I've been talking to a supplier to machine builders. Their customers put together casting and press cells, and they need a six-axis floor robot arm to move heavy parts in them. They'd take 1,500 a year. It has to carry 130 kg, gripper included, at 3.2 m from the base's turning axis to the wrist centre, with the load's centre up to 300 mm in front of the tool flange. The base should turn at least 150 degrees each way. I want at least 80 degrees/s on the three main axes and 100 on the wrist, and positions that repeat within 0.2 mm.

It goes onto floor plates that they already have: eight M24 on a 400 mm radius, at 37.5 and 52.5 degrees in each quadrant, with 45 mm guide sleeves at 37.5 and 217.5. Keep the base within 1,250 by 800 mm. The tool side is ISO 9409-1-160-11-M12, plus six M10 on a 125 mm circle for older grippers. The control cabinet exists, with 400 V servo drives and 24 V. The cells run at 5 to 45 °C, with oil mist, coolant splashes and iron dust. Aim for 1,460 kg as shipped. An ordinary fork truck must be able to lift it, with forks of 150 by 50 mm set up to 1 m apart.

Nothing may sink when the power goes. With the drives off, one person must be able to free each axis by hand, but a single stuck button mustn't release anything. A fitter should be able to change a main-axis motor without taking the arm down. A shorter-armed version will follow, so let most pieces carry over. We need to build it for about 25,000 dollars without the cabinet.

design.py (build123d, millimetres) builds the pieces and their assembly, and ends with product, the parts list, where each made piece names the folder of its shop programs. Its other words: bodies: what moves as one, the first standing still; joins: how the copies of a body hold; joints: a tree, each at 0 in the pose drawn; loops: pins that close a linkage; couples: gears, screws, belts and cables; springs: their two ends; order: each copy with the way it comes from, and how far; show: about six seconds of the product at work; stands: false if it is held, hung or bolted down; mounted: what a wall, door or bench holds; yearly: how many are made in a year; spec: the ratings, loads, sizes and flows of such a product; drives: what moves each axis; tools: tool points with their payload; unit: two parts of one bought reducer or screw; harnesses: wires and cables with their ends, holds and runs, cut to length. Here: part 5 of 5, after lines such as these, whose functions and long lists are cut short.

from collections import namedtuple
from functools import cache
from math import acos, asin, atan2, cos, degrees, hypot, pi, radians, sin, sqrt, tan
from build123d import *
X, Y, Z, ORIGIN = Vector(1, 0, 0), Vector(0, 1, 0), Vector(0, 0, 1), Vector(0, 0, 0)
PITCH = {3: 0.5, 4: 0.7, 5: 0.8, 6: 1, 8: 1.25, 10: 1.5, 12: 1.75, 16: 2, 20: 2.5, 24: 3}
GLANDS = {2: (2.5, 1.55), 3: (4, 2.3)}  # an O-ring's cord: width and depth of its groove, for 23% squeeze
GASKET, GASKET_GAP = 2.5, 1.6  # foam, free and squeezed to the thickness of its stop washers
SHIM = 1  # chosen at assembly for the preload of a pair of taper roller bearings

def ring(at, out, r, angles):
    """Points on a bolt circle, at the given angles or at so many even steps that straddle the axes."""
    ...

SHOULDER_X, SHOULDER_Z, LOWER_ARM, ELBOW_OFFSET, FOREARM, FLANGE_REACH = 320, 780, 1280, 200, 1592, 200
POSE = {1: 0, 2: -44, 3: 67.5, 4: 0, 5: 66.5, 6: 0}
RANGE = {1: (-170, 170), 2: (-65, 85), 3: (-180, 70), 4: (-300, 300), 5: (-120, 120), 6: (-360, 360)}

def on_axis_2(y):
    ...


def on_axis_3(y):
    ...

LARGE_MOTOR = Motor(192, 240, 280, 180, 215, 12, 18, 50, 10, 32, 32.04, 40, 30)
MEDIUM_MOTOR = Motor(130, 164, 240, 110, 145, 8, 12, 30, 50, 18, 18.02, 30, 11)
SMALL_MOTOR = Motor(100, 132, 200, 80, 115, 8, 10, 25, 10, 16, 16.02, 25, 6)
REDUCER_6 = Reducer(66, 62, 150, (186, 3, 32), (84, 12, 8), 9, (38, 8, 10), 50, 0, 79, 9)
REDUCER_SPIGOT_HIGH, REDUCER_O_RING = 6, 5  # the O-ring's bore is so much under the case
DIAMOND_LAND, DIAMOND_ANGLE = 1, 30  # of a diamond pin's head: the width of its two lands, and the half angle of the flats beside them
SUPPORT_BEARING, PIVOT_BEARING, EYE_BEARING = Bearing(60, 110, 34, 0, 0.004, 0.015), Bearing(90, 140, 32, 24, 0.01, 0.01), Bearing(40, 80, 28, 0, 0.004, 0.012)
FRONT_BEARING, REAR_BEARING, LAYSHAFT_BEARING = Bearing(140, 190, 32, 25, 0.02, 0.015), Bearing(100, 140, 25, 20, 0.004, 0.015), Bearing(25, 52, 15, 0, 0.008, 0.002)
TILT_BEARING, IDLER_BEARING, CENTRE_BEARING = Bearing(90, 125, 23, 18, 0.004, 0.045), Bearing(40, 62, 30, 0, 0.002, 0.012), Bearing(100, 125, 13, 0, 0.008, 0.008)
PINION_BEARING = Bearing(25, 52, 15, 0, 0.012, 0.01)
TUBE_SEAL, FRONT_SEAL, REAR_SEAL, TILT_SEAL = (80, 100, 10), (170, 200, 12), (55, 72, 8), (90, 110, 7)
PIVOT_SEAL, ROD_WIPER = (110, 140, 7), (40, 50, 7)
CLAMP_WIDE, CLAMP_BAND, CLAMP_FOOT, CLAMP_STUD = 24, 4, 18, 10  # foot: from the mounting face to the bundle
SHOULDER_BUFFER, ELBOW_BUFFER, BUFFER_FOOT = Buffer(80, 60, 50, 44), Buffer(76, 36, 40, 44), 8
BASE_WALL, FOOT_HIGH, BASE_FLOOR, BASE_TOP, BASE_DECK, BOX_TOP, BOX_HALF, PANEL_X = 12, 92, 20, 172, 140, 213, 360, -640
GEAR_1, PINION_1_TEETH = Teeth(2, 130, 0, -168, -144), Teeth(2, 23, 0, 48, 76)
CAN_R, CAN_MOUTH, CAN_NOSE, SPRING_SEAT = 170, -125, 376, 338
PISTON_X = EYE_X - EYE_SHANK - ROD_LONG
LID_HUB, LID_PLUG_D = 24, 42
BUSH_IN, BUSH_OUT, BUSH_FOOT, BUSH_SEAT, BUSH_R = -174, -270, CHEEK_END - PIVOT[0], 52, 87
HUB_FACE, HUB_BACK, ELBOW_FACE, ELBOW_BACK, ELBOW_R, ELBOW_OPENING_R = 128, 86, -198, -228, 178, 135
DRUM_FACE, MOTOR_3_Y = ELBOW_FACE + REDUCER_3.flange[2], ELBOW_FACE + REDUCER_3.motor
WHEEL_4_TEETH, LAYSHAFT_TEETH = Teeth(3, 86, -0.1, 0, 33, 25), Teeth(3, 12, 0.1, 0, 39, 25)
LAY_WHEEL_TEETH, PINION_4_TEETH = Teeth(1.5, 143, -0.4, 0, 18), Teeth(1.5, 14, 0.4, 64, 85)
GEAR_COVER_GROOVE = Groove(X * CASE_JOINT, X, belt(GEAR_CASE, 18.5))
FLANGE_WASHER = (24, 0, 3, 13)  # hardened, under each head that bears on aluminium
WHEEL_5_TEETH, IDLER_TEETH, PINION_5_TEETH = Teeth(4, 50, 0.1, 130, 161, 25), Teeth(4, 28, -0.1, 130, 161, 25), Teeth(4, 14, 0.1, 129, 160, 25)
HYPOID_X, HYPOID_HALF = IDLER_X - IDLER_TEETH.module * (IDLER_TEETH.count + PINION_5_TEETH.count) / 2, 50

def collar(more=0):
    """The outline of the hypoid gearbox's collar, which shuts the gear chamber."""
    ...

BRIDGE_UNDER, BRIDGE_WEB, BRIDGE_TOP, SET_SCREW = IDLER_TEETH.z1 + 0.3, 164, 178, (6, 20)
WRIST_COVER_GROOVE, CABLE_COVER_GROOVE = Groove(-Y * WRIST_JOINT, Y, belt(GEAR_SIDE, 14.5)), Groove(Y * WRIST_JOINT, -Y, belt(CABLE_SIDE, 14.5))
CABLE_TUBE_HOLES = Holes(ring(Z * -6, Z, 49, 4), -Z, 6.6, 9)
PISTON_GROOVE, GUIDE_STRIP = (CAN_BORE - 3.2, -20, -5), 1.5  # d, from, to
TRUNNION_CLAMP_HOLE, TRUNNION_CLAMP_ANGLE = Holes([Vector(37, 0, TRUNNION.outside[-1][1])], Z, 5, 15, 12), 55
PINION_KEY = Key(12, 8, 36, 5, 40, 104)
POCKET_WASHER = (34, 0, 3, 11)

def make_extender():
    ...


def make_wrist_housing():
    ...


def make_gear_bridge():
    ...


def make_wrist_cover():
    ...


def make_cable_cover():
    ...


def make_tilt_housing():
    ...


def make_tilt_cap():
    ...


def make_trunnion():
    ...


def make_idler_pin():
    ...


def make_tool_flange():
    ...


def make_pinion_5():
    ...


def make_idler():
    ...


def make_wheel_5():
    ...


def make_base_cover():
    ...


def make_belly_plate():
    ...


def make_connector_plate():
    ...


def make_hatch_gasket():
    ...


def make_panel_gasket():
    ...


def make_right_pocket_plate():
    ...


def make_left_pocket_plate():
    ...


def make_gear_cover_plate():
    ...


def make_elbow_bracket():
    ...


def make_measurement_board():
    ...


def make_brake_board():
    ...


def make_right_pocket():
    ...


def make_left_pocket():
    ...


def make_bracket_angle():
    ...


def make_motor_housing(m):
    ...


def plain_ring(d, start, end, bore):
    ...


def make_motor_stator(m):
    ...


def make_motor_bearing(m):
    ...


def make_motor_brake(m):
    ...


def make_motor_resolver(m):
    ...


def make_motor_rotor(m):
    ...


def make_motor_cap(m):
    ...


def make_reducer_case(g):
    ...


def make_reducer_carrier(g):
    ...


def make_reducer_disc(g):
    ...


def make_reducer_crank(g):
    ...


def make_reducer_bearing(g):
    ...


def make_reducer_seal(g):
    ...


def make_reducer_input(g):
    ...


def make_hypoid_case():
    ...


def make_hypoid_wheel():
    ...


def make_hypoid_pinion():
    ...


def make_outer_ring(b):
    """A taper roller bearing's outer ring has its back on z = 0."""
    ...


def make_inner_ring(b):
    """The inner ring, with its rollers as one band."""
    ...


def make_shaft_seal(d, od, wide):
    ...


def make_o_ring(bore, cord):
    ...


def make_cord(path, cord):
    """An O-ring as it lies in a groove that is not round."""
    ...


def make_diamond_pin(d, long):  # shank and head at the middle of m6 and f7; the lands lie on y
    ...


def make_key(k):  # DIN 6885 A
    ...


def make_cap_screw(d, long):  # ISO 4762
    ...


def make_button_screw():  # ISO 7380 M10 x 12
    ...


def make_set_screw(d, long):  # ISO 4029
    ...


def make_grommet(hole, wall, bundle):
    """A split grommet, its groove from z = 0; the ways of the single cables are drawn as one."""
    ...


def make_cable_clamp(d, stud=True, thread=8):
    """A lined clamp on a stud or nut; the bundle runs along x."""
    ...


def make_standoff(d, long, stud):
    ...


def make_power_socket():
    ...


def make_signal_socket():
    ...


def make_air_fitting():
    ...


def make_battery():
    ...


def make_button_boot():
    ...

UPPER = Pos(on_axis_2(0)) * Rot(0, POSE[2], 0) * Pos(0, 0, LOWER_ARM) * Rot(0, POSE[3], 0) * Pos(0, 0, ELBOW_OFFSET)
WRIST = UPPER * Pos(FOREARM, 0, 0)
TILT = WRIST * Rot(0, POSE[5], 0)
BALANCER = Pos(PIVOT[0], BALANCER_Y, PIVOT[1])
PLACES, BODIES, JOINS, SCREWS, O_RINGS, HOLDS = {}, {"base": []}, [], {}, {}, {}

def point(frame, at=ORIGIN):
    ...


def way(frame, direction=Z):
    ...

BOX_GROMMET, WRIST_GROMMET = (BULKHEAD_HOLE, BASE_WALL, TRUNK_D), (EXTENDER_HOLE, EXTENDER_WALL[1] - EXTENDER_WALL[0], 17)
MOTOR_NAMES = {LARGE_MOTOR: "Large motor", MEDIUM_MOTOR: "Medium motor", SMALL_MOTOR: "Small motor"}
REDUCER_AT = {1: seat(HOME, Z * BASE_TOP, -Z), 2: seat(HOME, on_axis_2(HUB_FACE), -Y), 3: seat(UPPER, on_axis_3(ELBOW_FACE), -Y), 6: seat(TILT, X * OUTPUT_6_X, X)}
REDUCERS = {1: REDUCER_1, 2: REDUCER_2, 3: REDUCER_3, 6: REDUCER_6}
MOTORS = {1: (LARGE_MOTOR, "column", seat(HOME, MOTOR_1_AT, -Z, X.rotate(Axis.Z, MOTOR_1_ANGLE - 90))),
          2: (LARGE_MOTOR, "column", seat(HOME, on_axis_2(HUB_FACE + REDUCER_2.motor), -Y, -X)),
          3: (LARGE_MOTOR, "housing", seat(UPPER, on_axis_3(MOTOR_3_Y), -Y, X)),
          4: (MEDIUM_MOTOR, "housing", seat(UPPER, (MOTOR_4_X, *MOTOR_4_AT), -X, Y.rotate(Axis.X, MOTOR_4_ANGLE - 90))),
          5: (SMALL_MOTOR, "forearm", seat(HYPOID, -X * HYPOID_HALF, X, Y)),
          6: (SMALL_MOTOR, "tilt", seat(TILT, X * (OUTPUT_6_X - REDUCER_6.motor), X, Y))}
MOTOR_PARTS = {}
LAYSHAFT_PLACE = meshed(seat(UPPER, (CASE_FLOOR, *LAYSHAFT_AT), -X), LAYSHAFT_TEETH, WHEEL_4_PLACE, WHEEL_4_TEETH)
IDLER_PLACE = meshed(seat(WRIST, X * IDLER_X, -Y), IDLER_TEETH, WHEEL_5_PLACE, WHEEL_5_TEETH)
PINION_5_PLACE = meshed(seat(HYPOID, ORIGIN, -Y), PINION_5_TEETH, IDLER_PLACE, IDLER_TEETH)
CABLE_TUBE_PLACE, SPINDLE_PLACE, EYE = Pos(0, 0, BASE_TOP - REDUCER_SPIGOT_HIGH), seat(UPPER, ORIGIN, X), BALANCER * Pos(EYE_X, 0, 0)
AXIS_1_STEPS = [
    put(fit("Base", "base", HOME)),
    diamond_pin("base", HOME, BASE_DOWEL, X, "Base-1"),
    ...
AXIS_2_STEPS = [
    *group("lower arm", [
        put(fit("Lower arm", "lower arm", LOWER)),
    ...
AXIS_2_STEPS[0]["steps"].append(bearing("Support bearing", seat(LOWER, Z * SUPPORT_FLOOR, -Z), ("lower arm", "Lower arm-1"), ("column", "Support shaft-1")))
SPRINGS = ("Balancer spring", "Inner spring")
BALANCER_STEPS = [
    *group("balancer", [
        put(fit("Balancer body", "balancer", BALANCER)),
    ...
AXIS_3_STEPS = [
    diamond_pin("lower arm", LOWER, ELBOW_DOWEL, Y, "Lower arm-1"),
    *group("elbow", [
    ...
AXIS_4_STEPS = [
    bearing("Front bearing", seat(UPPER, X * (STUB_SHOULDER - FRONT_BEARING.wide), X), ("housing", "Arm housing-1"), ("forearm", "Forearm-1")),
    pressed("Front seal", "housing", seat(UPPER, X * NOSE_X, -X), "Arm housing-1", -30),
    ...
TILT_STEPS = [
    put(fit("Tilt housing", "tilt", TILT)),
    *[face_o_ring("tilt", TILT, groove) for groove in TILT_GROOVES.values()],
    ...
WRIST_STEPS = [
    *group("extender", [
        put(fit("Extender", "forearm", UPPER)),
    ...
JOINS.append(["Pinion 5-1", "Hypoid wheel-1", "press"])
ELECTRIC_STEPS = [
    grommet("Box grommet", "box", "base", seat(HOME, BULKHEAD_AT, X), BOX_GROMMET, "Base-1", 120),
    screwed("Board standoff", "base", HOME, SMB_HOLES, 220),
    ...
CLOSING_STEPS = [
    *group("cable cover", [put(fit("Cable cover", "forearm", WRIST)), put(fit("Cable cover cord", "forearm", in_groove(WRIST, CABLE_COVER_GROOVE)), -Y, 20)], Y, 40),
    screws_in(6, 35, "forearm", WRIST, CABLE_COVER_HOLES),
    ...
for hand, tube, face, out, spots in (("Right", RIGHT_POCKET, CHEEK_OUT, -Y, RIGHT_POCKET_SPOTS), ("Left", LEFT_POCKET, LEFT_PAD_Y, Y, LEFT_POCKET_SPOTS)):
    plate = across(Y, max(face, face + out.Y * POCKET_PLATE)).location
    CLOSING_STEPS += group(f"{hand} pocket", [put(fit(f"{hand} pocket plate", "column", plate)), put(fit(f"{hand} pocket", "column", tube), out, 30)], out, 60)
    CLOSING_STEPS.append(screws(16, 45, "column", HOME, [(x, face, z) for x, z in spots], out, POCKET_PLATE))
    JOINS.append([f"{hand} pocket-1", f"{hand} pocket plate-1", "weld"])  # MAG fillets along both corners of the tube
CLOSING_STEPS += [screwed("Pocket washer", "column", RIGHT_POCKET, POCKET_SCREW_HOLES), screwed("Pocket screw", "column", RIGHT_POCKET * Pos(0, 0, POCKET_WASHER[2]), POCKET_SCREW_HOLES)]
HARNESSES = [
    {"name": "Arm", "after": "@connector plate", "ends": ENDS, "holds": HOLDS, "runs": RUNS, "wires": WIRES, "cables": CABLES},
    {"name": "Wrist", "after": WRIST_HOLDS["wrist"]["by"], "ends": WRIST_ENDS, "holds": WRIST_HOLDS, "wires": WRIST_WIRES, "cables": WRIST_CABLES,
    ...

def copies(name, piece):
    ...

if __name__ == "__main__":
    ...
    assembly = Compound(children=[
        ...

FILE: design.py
        PLACES["Gear cover cord"][0] * make_cord(GEAR_COVER_GROOVE.path, 2),  # Gear cover cord-1
        PLACES["Rear seal"][0] * make_shaft_seal(*REAR_SEAL),  # Rear seal-1
        PLACES["Gear cover plate"][0] * make_gear_cover_plate(),  # Gear cover plate-1
        PLACES["Stud clamp 17"][0] * make_cable_clamp(17),  # Stud clamp 17-1
        PLACES["Elbow bracket"][0] * make_elbow_bracket(),  # Elbow bracket-1
        PLACES["Bracket angle"][0] * make_bracket_angle(),  # Bracket angle-1
        *copies("Stud clamp 28", make_cable_clamp(28)),  # Stud clamp 28
        PLACES["Tilt housing"][0] * make_tilt_housing(),  # Tilt housing-1
        PLACES["Reducer 6 case"][0] * make_reducer_case(REDUCER_6),  # Reducer 6 case-1
        PLACES["Reducer 6 seal"][0] * make_reducer_seal(REDUCER_6),  # Reducer 6 seal-1
        *copies("Reducer 6 bearing", make_reducer_bearing(REDUCER_6)),  # Reducer 6 bearing
        PLACES["Reducer 6 carrier"][0] * make_reducer_carrier(REDUCER_6),  # Reducer 6 carrier-1
        *copies("Reducer 6 disc", make_reducer_disc(REDUCER_6)),  # Reducer 6 disc
        *copies("Reducer 6 crank", make_reducer_crank(REDUCER_6)),  # Reducer 6 crank
        PLACES["O-ring 145x3"][0] * make_o_ring(145, 3),  # O-ring 145x3-1
        *copies("Small motor housing", make_motor_housing(SMALL_MOTOR)),  # Small motor housing
        *copies("Small motor stator", make_motor_stator(SMALL_MOTOR)),  # Small motor stator
        *copies("Small motor rotor", make_motor_rotor(SMALL_MOTOR)),  # Small motor rotor
        *copies("Small motor brake", make_motor_brake(SMALL_MOTOR)),  # Small motor brake
        *copies("Small motor resolver", make_motor_resolver(SMALL_MOTOR)),  # Small motor resolver
        *copies("Small motor cap", make_motor_cap(SMALL_MOTOR)),  # Small motor cap
        *copies("Small motor bearing", make_motor_bearing(SMALL_MOTOR)),  # Small motor bearing
        *copies("O-ring 84x2", make_o_ring(84, 2)),  # O-ring 84x2
        PLACES["Reducer 6 input gear"][0] * make_reducer_input(REDUCER_6),  # Reducer 6 input gear-1
        PLACES["Tilt cap"][0] * make_tilt_cap(),  # Tilt cap-1
        PLACES["O-ring 126x2"][0] * make_o_ring(126, 2),  # O-ring 126x2-1
        PLACES["Tool flange"][0] * make_tool_flange(),  # Tool flange-1
        PLACES["Diamond pin 6"][0] * make_diamond_pin(6, 16),  # Diamond pin 6-1
        PLACES["Extender"][0] * make_extender(),  # Extender-1
        PLACES["Wrist grommet"][0] * make_grommet(*WRIST_GROMMET),  # Wrist grommet-1
        PLACES["Wrist housing"][0] * make_wrist_housing(),  # Wrist housing-1
        PLACES["O-ring 170x2"][0] * make_o_ring(170, 2),  # O-ring 170x2-1
        *copies("Tilt seal", make_shaft_seal(*TILT_SEAL)),  # Tilt seal
        *copies("Tilt bearing outer ring", make_outer_ring(TILT_BEARING)),  # Tilt bearing outer ring
        *copies("Tilt bearing inner ring", make_inner_ring(TILT_BEARING)),  # Tilt bearing inner ring
        PLACES["Wheel 5"][0] * make_wheel_5(),  # Wheel 5-1
        PLACES["Trunnion"][0] * make_trunnion(),  # Trunnion-1
        PLACES["Trunnion shim"][0] * plain_ring(110, 0, SHIM, 90.1),  # Trunnion shim-1
        PLACES["Hypoid case"][0] * make_hypoid_case(),  # Hypoid case-1
        PLACES["Hypoid wheel"][0] * make_hypoid_wheel(),  # Hypoid wheel-1
        PLACES["Hypoid cord"][0] * make_cord(collar(0.1 - GLANDS[3][1] / 2), 3),  # Hypoid cord-1
        PLACES["Hypoid pinion"][0] * make_hypoid_pinion(),  # Hypoid pinion-1
        PLACES["Pinion 5"][0] * make_pinion_5(),  # Pinion 5-1
        PLACES["Pinion key"][0] * make_key(PINION_KEY),  # Pinion key-1
        PLACES["Idler washer"][0] * plain_ring(72, 0, 3.8, 40.2),  # Idler washer-1
        PLACES["Idler"][0] * make_idler(),  # Idler-1
        PLACES["Idler bearing outer ring"][0] * make_outer_ring(IDLER_BEARING),  # Idler bearing outer ring-1
        PLACES["Idler bearing inner ring"][0] * make_inner_ring(IDLER_BEARING),  # Idler bearing inner ring-1
        PLACES["Idler pin"][0] * make_idler_pin(),  # Idler pin-1
        PLACES["Pinion bearing outer ring"][0] * make_outer_ring(PINION_BEARING),  # Pinion bearing outer ring-1
        PLACES["Pinion bearing inner ring"][0] * make_inner_ring(PINION_BEARING),  # Pinion bearing inner ring-1
        PLACES["Gear bridge"][0] * make_gear_bridge(),  # Gear bridge-1
        PLACES["Set screw"][0] * make_set_screw(*SET_SCREW),  # Set screw-1
        PLACES["Wrist cover"][0] * make_wrist_cover(),  # Wrist cover-1
        PLACES["Wrist cover cord"][0] * make_cord(WRIST_COVER_GROOVE.path, 2),  # Wrist cover cord-1
        PLACES["Stud clamp 9"][0] * make_cable_clamp(9),  # Stud clamp 9-1
        PLACES["Loop clamp 9"][0] * make_cable_clamp(9, thread=TRUNNION_CLAMP_HOLE.d),  # Loop clamp 9-1
        *copies("Flange washer", plain_ring(*FLANGE_WASHER)),  # Flange washer
        PLACES["Box grommet"][0] * make_grommet(*BOX_GROMMET),  # Box grommet-1
        *copies("Board standoff", make_standoff(4, 12, 7)),  # Board standoff
        PLACES["Measurement board"][0] * make_measurement_board(),  # Measurement board-1
        PLACES["Battery"][0] * make_battery(),  # Battery-1
        PLACES["Panel gasket"][0] * make_panel_gasket(),  # Panel gasket-1
        *copies("Stop washer", plain_ring(12, 0, GASKET_GAP, 6.4)),  # Stop washer
        PLACES["Connector plate"][0] * make_connector_plate(),  # Connector plate-1
        PLACES["Power socket"][0] * make_power_socket(),  # Power socket-1
        PLACES["Signal socket"][0] * make_signal_socket(),  # Signal socket-1
        PLACES["Air fitting"][0] * make_air_fitting(),  # Air fitting-1
        PLACES["Bulkhead nut"][0] * make_standoff(12, 6, 0),  # Bulkhead nut-1
        *copies("Button boot", make_button_boot()),  # Button boot
        *copies("Panel standoff", make_standoff(4, 10, 0)),  # Panel standoff
        PLACES["Brake board"][0] * make_brake_board(),  # Brake board-1
        PLACES["Cable cover"][0] * make_cable_cover(),  # Cable cover-1
        PLACES["Cable cover cord"][0] * make_cord(CABLE_COVER_GROOVE.path, 2),  # Cable cover cord-1
        PLACES["Hatch gasket"][0] * make_hatch_gasket(),  # Hatch gasket-1
        PLACES["Base cover"][0] * make_base_cover(),  # Base cover-1
        PLACES["Belly plate"][0] * make_belly_plate(),  # Belly plate-1
        PLACES["Right pocket plate"][0] * make_right_pocket_plate(),  # Right pocket plate-1
        PLACES["Right pocket"][0] * make_right_pocket(),  # Right pocket-1
        PLACES["Left pocket plate"][0] * make_left_pocket_plate(),  # Left pocket plate-1
        PLACES["Left pocket"][0] * make_left_pocket(),  # Left pocket-1
        *copies("Pocket washer", plain_ring(*POCKET_WASHER)),  # Pocket washer
        *copies("Pocket screw", make_button_screw()),  # Pocket screw
        *copies("Screw M4x6", make_cap_screw(4, 6)),  # Screw M4x6
        *copies("Screw M4x8", make_cap_screw(4, 8)),  # Screw M4x8
        *copies("Screw M4x10", make_cap_screw(4, 10)),  # Screw M4x10
        *copies("Screw M5x16", make_cap_screw(5, 16)),  # Screw M5x16
        PLACES["Screw M6x10"][0] * make_cap_screw(6, 10),  # Screw M6x10-1
        *copies("Screw M6x12", make_cap_screw(6, 12)),  # Screw M6x12
        *copies("Screw M6x16", make_cap_screw(6, 16)),  # Screw M6x16
        *copies("Screw M6x20", make_cap_screw(6, 20)),  # Screw M6x20
        *copies("Screw M6x35", make_cap_screw(6, 35)),  # Screw M6x35
        *copies("Screw M8x16", make_cap_screw(8, 16)),  # Screw M8x16
        *copies("Screw M8x20", make_cap_screw(8, 20)),  # Screw M8x20
        *copies("Screw M8x25", make_cap_screw(8, 25)),  # Screw M8x25
        *copies("Screw M8x35", make_cap_screw(8, 35)),  # Screw M8x35
        *copies("Screw M8x45", make_cap_screw(8, 45)),  # Screw M8x45
        PLACES["Screw M8x65"][0] * make_cap_screw(8, 65),  # Screw M8x65-1
        PLACES["Screw M8x80"][0] * make_cap_screw(8, 80),  # Screw M8x80-1
        *copies("Screw M10x30", make_cap_screw(10, 30)),  # Screw M10x30
        *copies("Screw M10x35", make_cap_screw(10, 35)),  # Screw M10x35
        *copies("Screw M10x50", make_cap_screw(10, 50)),  # Screw M10x50
        *copies("Screw M10x70", make_cap_screw(10, 70)),  # Screw M10x70
        *copies("Screw M12x25", make_cap_screw(12, 25)),  # Screw M12x25
        *copies("Screw M12x30", make_cap_screw(12, 30)),  # Screw M12x30
        *copies("Screw M12x35", make_cap_screw(12, 35)),  # Screw M12x35
        *copies("Screw M12x40", make_cap_screw(12, 40)),  # Screw M12x40
        *copies("Screw M12x45", make_cap_screw(12, 45)),  # Screw M12x45
        *copies("Screw M12x50", make_cap_screw(12, 50)),  # Screw M12x50
        *copies("Screw M12x55", make_cap_screw(12, 55)),  # Screw M12x55
        *copies("Screw M12x65", make_cap_screw(12, 65)),  # Screw M12x65
        *copies("Screw M12x80", make_cap_screw(12, 80)),  # Screw M12x80
        *copies("Screw M16x45", make_cap_screw(16, 45)),  # Screw M16x45
        *copies("Screw M16x55", make_cap_screw(16, 55)),  # Screw M16x55
        *copies("Screw M16x60", make_cap_screw(16, 60)),  # Screw M16x60
        *copies("Screw M16x70", make_cap_screw(16, 70)),  # Screw M16x70
        PLACES["Screw M20x60"][0] * make_cap_screw(20, 60),  # Screw M20x60-1
    ])

# ======== The product ========
RED, BLACK = "#c4121f paint", "black paint"
IRON, ALLOY, GEAR_STEEL, SHAFT_STEEL, MILD = "ductile iron", "aluminium A356", "case-hardening steel 16MnCr5", "alloy steel 42CrMo4", "mild steel S235"
MADE = [(IRON, RED, "Base, Column, Motor cover, Lower arm, Balancer body, Balancer lid, Pivot bush, Arm housing, Forearm, Tilt housing"), (IRON, "cast iron", "Gear bridge"),
        (ALLOY, RED, "Gear cover, Extender, Wrist housing, Wrist cover, Cable cover, Tilt cap"),
        (GEAR_STEEL, "steel", "Pinion 1, Pinion 4, Layshaft, Lay wheel, Wheel 4, Pinion 5, Idler, Wheel 5"),
        (SHAFT_STEEL, "steel", "Support shaft, Rod pin, Pin sleeve, Pivot shaft, Pivot retainer, Spindle, Trunnion, Idler pin, Rod eye"),
        (SHAFT_STEEL, "blackened steel", "Tool flange"), ("steel C45", "steel", "Cable tube, Piston"), ("structural steel S355", RED, "Stop pin"), ("steel C45", RED, "Support cap, Pivot cap"),
        ("hardened shaft steel", "ground steel", "Piston rod"), ("phosphor bronze", "bronze", "Rod bush"), ("acetal (POM)", "black plastic", "Cable liner"), ("spring steel", "steel", "Balancer spring, Inner spring"),
        (MILD, BLACK, "Right pocket, Left pocket, Right pocket plate, Left pocket plate, Guide disc, Clamp plate"), (MILD, "zinc steel", "Elbow bracket, Bracket angle"),
        ("galvanised steel DX51D", "zinc steel", "Base cover, Belly plate, Connector plate, Gear cover plate"), ("foam", "black rubber", "Hatch gasket, Panel gasket"), ("FR4", "green plastic", "Measurement board, Brake board")]
PIECES = {name: {"folder": name.lower().replace(" ", "_"), "material": material, "finish": finish} for material, finish, names in MADE for name in names.split(", ")}


def threads(male, d, spots, out, depth, pitch=None):
    return [{"male": male, "d": d, "pitch": pitch or PITCH[d], "from": Vector(p), "to": Vector(p) - out * depth} for p in spots]


def bought(name, what, grams, finish="steel", material="steel", tapped=()):
    PIECES[name] = {"bought": what, "grams": round(grams, 1), "finish": finish, "material": material, **({"threads": list(tapped)} if tapped else {})}


# Torque at the motor in N m, rated and peak
MOTOR_TORQUE = {LARGE_MOTOR: (36, 90), MEDIUM_MOTOR: (15, 38), SMALL_MOTOR: (7, 18)}
for m, name in MOTOR_NAMES.items():
    what = f"AC servo motor 400 V, {MOTOR_TORQUE[m][0]} N m, flange {m.side}, with resolver, thermistor and 24 V spring brake"
    for part, share, finish in (("housing", 0.2, BLACK if m is SMALL_MOTOR else RED), ("stator", 0.39, "copper"), ("rotor", 0.24, "steel"), ("brake", 0.11, "blackened steel"), ("resolver", 0.01, "brass"), ("cap", 0.03, BLACK), ("bearing", 0.01, "ground steel")):
        bought(f"{name} {part}", what, 1000 * m.kg * share, finish, "aluminium" if part in ("housing", "cap") else "steel")
REDUCTION = {1: 32, 2: 267, 3: 171, 5: 50, 6: 100}
for axis, g in REDUCERS.items():
    what = f"{'hollow ' if g.hollow else ''}two-stage cycloidal reducer {REDUCTION[axis]}:1, flange {g.flange[0]}, with main bearings{', drain port' * bool(g.hollow)} and seal"
    tapped = {"carrier": threads(False, g.face[2], ring(ORIGIN, Z, *g.face[:2]), Z, 0.25 * g.long)}
    if g.hollow:
        tapped["carrier"] += threads(False, 6, [p + Z * 2 * REDUCER_SPIGOT_HIGH for p in CABLE_TUBE_HOLES.at], Z, 14)
    if g is REDUCER_6:
        tapped["case"] = threads(False, SMALL_MOTOR.screw, ring(-Z * g.motor, Z, SMALL_MOTOR.circle / 2, 4), -Z, g.motor - g.long)
    for part, share, finish in (("case", 0.29, RED), ("carrier", 0.41, RED), ("disc", 0.08, "ground steel"), ("crank", 0.026, "ground steel"), ("bearing", 0.014, "ground steel"), ("seal", 0.002, "black rubber"), ("input gear", 0.1 if g.hollow else 0.012, "ground steel")):
        bought(f"Reducer {axis} {part}", what, 1000 * g.kg * share, finish, "rubber" if part == "seal" else "steel", tapped.get(part, ()))
for part, grams in (("case", 6500), ("wheel", 3600), ("pinion", 100)):
    bought(f"Hypoid {part}", f"hypoid and planetary right-angle gearbox {REDUCTION[5]}:1, size 115, 330 N m rated, 990 N m peak, 2 arcmin, keyed hollow output 40 for 6 kN radial, twice that in an emergency stop", grams, tapped=threads(False, SMALL_MOTOR.screw, ring(-X * HYPOID_HALF, X, SMALL_MOTOR.circle / 2, 4), -X, 18) if part == "case" else ())
BEARINGS = {"Support bearing": (SUPPORT_BEARING, "sealed spherical roller bearing BS2-2212-2RS, greased for life", 1300), "Pivot bearing": (PIVOT_BEARING, "taper roller bearing 32018 X", 1750), "Eye bearing": (EYE_BEARING, "sealed spherical roller bearing BS2-2208-2RS with grease groove", 570),
            "Front bearing": (FRONT_BEARING, "taper roller bearing 32928", 2550), "Rear bearing": (REAR_BEARING, "taper roller bearing 32920", 1150), "Layshaft bearing": (LAYSHAFT_BEARING, "cylindrical roller bearing NUP205", 140),
            "Tilt bearing": (TILT_BEARING, "taper roller bearing 32918", 830), "Idler bearing": (IDLER_BEARING, "needle roller bearing NA5908", 320), "Pinion bearing": (PINION_BEARING, "cylindrical roller bearing NJ205 E", 140),
            "Centre bearing": (CENTRE_BEARING, "deep groove ball bearing 61820", 320)}
for name, (b, what, grams) in BEARINGS.items():
    for part, share in (("outer", 0.3), ("inner", 0.7)):
        bought(f"{name} {part} ring", f"{what}, {b.d} x {b.od} x {b.wide}", grams * share, "ground steel", "bearing steel 100Cr6")
for name, size in (("Tube seal", TUBE_SEAL), ("Front seal", FRONT_SEAL), ("Rear seal", REAR_SEAL), ("Tilt seal", TILT_SEAL), ("Pivot seal", PIVOT_SEAL)):
    bought(name, "rotary shaft seal {} x {} x {}, type A, nbr".format(*size), 0.06 * size[1] * size[2], "black rubber", "rubber")
for name in PLACES:
    if name.startswith(("Stud clamp", "Nut clamp")):
        stud, d = name.startswith("Stud"), int(name.split()[-1])
        bought(name, f"lined cable clamp {d} mm on an M8 {'stud' if stud else 'socket'}", 30 + 2 * d, "zinc steel", tapped=threads(stud, 8, [ORIGIN], Z if stud else -Z, CLAMP_STUD if stud else 13))
bought("Loop clamp 9", "lined cable clamp 9 mm on an M5 stud", 30, "zinc steel", tapped=threads(True, TRUNNION_CLAMP_HOLE.d, [ORIGIN], Z, CLAMP_STUD))
for name, what, grams in (("Gear cover cord", "382 x 2", 5), ("Wrist cover cord", "344 x 2", 4), ("Cable cover cord", "370 x 2", 4), ("Hypoid cord", "124 x 3", 3)):
    bought(name, f"endless round cord {what}, nbr, laid in its groove", grams, "black rubber", "rubber")
bought("Pinion key", "parallel key DIN6885 A {} x {} x {}, steel C45".format(*PINION_KEY), 25, material="steel C45")
bought("Dowel 8", "hardened dowel pin 8 m6 x 20, steel, ISO 8734", 7.9, "ground steel", "hardened steel, 60 HRC")
for d, long, grams in ((8, 20, 6), (6, 16, 2.8)):
    bought(f"Diamond pin {d}", f"hardened diamond locating pin {d} x {long}, steel, shank m6, head f7 with lands of {DIAMOND_LAND}", grams, "ground steel", "hardened steel, 60 HRC")
bought("Spindle shim", "shim ring 100 x 120 x 1, steel, DIN 988", 27)
for name in ("Trunnion shim", "Pivot shim"):
    bought(name, "shim ring 90 x 110 x 1, steel, DIN 988", 25)
bought("Oil plug", "taper screw plug DIN906 M16x1.5, steel, hexagon socket 8", 12, RED, tapped=[{**threads(True, 16, [ORIGIN], Z, 10, 1.5)[0], "taper": "1:16"}])
bought("Collar plug", "screw plug DIN908 M16x1.5, steel, hexagon socket 8", 22, RED, tapped=threads(True, 16, [ORIGIN], Z, 12, 1.5))
bought("Sealing ring", "flat sealing ring DIN 7603 16 x 20 x 1.5, copper, for M16", 1.5, "copper", "copper")
bought("Grease nipple", "grease nipple DIN71412 A M6", 3, "zinc steel", tapped=threads(True, 6, [ORIGIN], Z, 5))
bought("Rod wiper", "rod wiper {} x {} x {}, nbr in a steel case".format(*ROD_WIPER), 12, "black rubber", "rubber")
bought("Guide strip", f"piston guide band 15 x {GUIDE_STRIP}, bronze-filled PTFE, cut from the roll", 57, "brown plastic", "PTFE")
PIECES["Guide strip"]["flexible"] = True
for name, b in (("Shoulder buffer", SHOULDER_BUFFER), ("Elbow buffer", ELBOW_BUFFER)):
    bought(name, f"polyurethane stop block {b.long} x {b.wide} x {b.high}, 92 Shore A, on a steel foot with two holes", 0.0022 * b.long * b.wide * b.high, RED, "polyurethane on steel")
bought("Stop sleeve", "polyurethane buffer sleeve 37 x 50 x 112, 92 Shore A", 110, "red plastic", "TPU")
bought("Eye circlip", "circlip for bores DIN472 80 x 2.5", 22, "blackened steel", "spring steel")
bought("Set screw", "cup-point set screw ISO4029 M{}x{}".format(*SET_SCREW), 3.5, "blackened steel", tapped=threads(True, SET_SCREW[0], [ORIGIN], Z, SET_SCREW[1]))
bought("Lid plug", f"hole plug {LID_PLUG_D} mm with a wide head", 25, "grey plastic", "LDPE")
bought("Idler washer", "hardened thrust washer 40 x 72 x 3.8", 83, "ground steel")
bought("Pocket washer", "extra large washer ISO7094 M10", 19, "zinc steel")
PIECES["Pocket screw"] = {"bought": "ISO7380 M10x12", "finish": "zinc steel"}
bought("Flange washer", "hardened washer EN14399-6 M12, 13 x 24 x 3", 7, RED)
for name, (hole, wall, bundle) in (("Box grommet", BOX_GROMMET), ("Wrist grommet", WRIST_GROMMET)):
    bought(name, f"split multi-cable grommet IP66 for a {hole} mm hole, nbr", hole, "black rubber", "rubber")
bought("Guide standoff", "hexagon standoff M6 x 20, male-female", 12, "zinc steel", tapped=threads(True, 6, [ORIGIN], Z, 9) + threads(False, 6, [Z * 20], Z, 14))
bought("Board standoff", "hexagon standoff M4 x 12, male-female", 4, "brass", "brass", threads(True, 4, [ORIGIN], Z, 7) + threads(False, 4, [Z * 12], Z, 8))
bought("Panel standoff", "hexagon standoff M4 x 10, female", 3, "brass", "brass", threads(False, 4, [Z * 10], Z, 10))
bought("Power socket", "heavy-duty modular bulkhead socket, size 24B, 500 V: three 4-pole modules of 40 A, a double 20-pole module of 16 A and a 17-pole module of 10 A", 520, "grey paint", "aluminium")
bought("Signal socket", "M23 flange socket, 12 contacts, 160 V 7 A", 60, "nickel", "brass")
bought("Air fitting", "push-in bulkhead fitting M12x1 for 8 mm hose", 25, "nickel", "brass", threads(True, 12, [ORIGIN], Z, 14, 1))
bought("Button boot", "sealing boot for a push button, 12 mm hole", 1, "black rubber", "silicone")
bought("Battery", "primary lithium backup battery pack 3.6 V 17 Ah with fuse and leads", 120, "blue plastic", "ABS")
PIECES.update({name: {"bought": f"ISO4762 M{d}x{long}"} for name, (d, long) in SCREWS.items()}, **{name: {"bought": f"ORING {bore}x{cord}"} for name, (bore, cord) in O_RINGS.items()})
PIECES.update({name: {"bought": what} for name, what in (("Eye stud", "ROD M24x65"), ("Stop washer", "ISO7089 M6"), ("Bulkhead nut", "ISO4035 M12x1"))})
for finish, sizes in (("zinc steel", "M8x65 M12x30 M16x45"), (RED, "M6x35 M8x16 M8x45 M12x40 M12x45 M12x55 M12x65 M16x55")):
    for size in sizes.split():
        PIECES["Screw " + size]["finish"] = finish


def hinge(name, on, moves, place, axis=Z, **more):
    return {"name": name, "type": "hinge", "on": on, "moves": moves, "at": place.position, "axis": way(place, axis), **more}


def main_axis(n, on, moves, place, axis):
    return hinge(f"axis {n}", on, moves, place, axis, range=[end - POSE[n] for end in RANGE[n]])


def mesh(follows, drive, follower, driver, teeth, driver_teeth, sense=-1):
    return {"follows": follows, "drive": drive, "ratio": sense * driver_teeth.count / teeth.count, "between": [follower, driver]}


def unit(follows, axis, sense):
    return {"follows": follows, "drive": f"axis {axis}", "ratio": sense * REDUCTION[axis], "between": [f"Reducer {axis} input gear-1", f"Reducer {axis} crank-1"], "unit": True}


RATIO = {1: REDUCTION[1] * GEAR_1.count / PINION_1_TEETH.count, 2: REDUCTION[2], 3: REDUCTION[3], 4: WHEEL_4_TEETH.count / LAYSHAFT_TEETH.count * LAY_WHEEL_TEETH.count / PINION_4_TEETH.count,
         5: REDUCTION[5] * WHEEL_5_TEETH.count / PINION_5_TEETH.count, 6: REDUCTION[6]}
EFFICIENCY, SPEED = {1: 0.78, 2: 0.84, 3: 0.8, 4: 0.95, 5: 0.85, 6: 0.8}, {1: 100, 2: 90, 3: 90, 4: 170, 5: 120, 6: 190}

product = {
    "name": "Six-axis industrial robot, 130 kg at 3.2 m",
    "yearly": 1500,
    "pieces": PIECES,
    "bodies": BODIES,
    "joins": JOINS,
    "joints": [
        main_axis(1, "base", "column", Pos(0, 0, BASE_TOP + 60), Z),
        main_axis(2, "column", "lower arm", Pos(on_axis_2(HUB_FACE)), Y),
        main_axis(3, "lower arm", "housing", UPPER * Pos(on_axis_3(DRUM_FACE)), Y),
        main_axis(4, "housing", "forearm", UPPER, X),
        main_axis(5, "forearm", "tilt", WRIST, Y),
        main_axis(6, "tilt", "flange", REDUCER_AT[6], Z),
        *[hinge(f"motor {n}", body, f"rotor {n}", place) for n, (_, body, place) in MOTORS.items()],
        hinge("centre gear", "column", "centre gear", REDUCER_AT[1] * Pos(0, 0, GEAR_1.z1)),
        hinge("layshaft", "housing", "layshaft", LAYSHAFT_PLACE),
        hinge("idler", "forearm", "idler", IDLER_PLACE * Pos(0, 0, IDLER_TEETH.z0)),
        hinge("pinion 5", "forearm", "pinion 5", PINION_5_PLACE),
        # The next two ranges are what axis 2 gives them.
        hinge("balancer pivot", "column", "balancer", BALANCER * Pos(0, BUSH_IN, 0), Y, range=[-24, 3]),
        {"name": "balancer rod", "type": "slide", "on": "balancer", "moves": "rod", "at": point(BALANCER, X * CAN_NOSE), "axis": X, "range": [-50, 96]}],
    "loops": [{"between": ["rod", "lower arm"], "at": EYE.position, "axis": Y}],
    "springs": [{"copy": f"{name}-1", "from": ["balancer", point(BALANCER, X * SPRING_SEAT)], "to": ["rod", point(BALANCER, X * PISTON_X)]} for name in SPRINGS],
    "couples": [
        unit("centre gear", 1, -1), mesh("motor 1", "centre gear", "Pinion 1-1", "Reducer 1 input gear-1", PINION_1_TEETH, GEAR_1),
        unit("motor 2", 2, -1), unit("motor 3", 3, 1),
        mesh("layshaft", "axis 4", "Layshaft-1", "Wheel 4-1", LAYSHAFT_TEETH, WHEEL_4_TEETH, 1), mesh("motor 4", "layshaft", "Pinion 4-1", "Lay wheel-1", PINION_4_TEETH, LAY_WHEEL_TEETH),
        mesh("idler", "axis 5", "Idler-1", "Wheel 5-1", IDLER_TEETH, WHEEL_5_TEETH, 1), mesh("pinion 5", "idler", "Pinion 5-1", "Idler-1", PINION_5_TEETH, IDLER_TEETH),
        {"follows": "motor 5", "drive": "pinion 5", "ratio": REDUCTION[5], "between": ["Hypoid pinion-1", "Hypoid wheel-1"], "unit": True},
        unit("motor 6", 6, 1)],
    "drives": [{"joint": f"axis {n}", "by": [MOTOR_PARTS[n]["stator"], MOTOR_PARTS[n]["rotor"]], "speed": SPEED[n], "brake": True,
                **{word: round(torque * RATIO[n] * EFFICIENCY[n], -1) for word, torque in zip(("rated", "peak"), MOTOR_TORQUE[m])}} for n, (m, _, _) in MOTORS.items()],
    "tools": [{"on": "Tool flange-1", "at": point(TILT, X * FLANGE_REACH), "payload_kg": 130}],
    "harnesses": HARNESSES,
    "order": AXIS_1_STEPS + AXIS_2_STEPS + BALANCER_STEPS + AXIS_3_STEPS + AXIS_4_STEPS + WRIST_STEPS + ELECTRIC_STEPS + CLOSING_STEPS,
    "show": [{"move": {"axis 1": -50, "axis 2": 75, "axis 3": -55, "axis 5": -20, "axis 6": -50}, "seconds": 1.6},
             {"move": {"axis 1": 0, "axis 2": 40, "axis 3": -85, "axis 4": 90, "axis 5": -110, "axis 6": 90}, "seconds": 1.4},
             {"move": {"axis 1": 70, "axis 2": 85, "axis 3": -65, "axis 4": 0, "axis 5": -20, "axis 6": 180}, "seconds": 1.4},
             {"move": {"axis 1": 0, "axis 2": 0, "axis 3": 0, "axis 5": 0, "axis 6": 0}, "seconds": 1.8}],
    "stands": False,
    "mounted": ["Base-1"],
    "spec": {"grams": 1_460_000, "volts": 400, "mates": [["Tool flange-1", "PCD 160"]]},
}
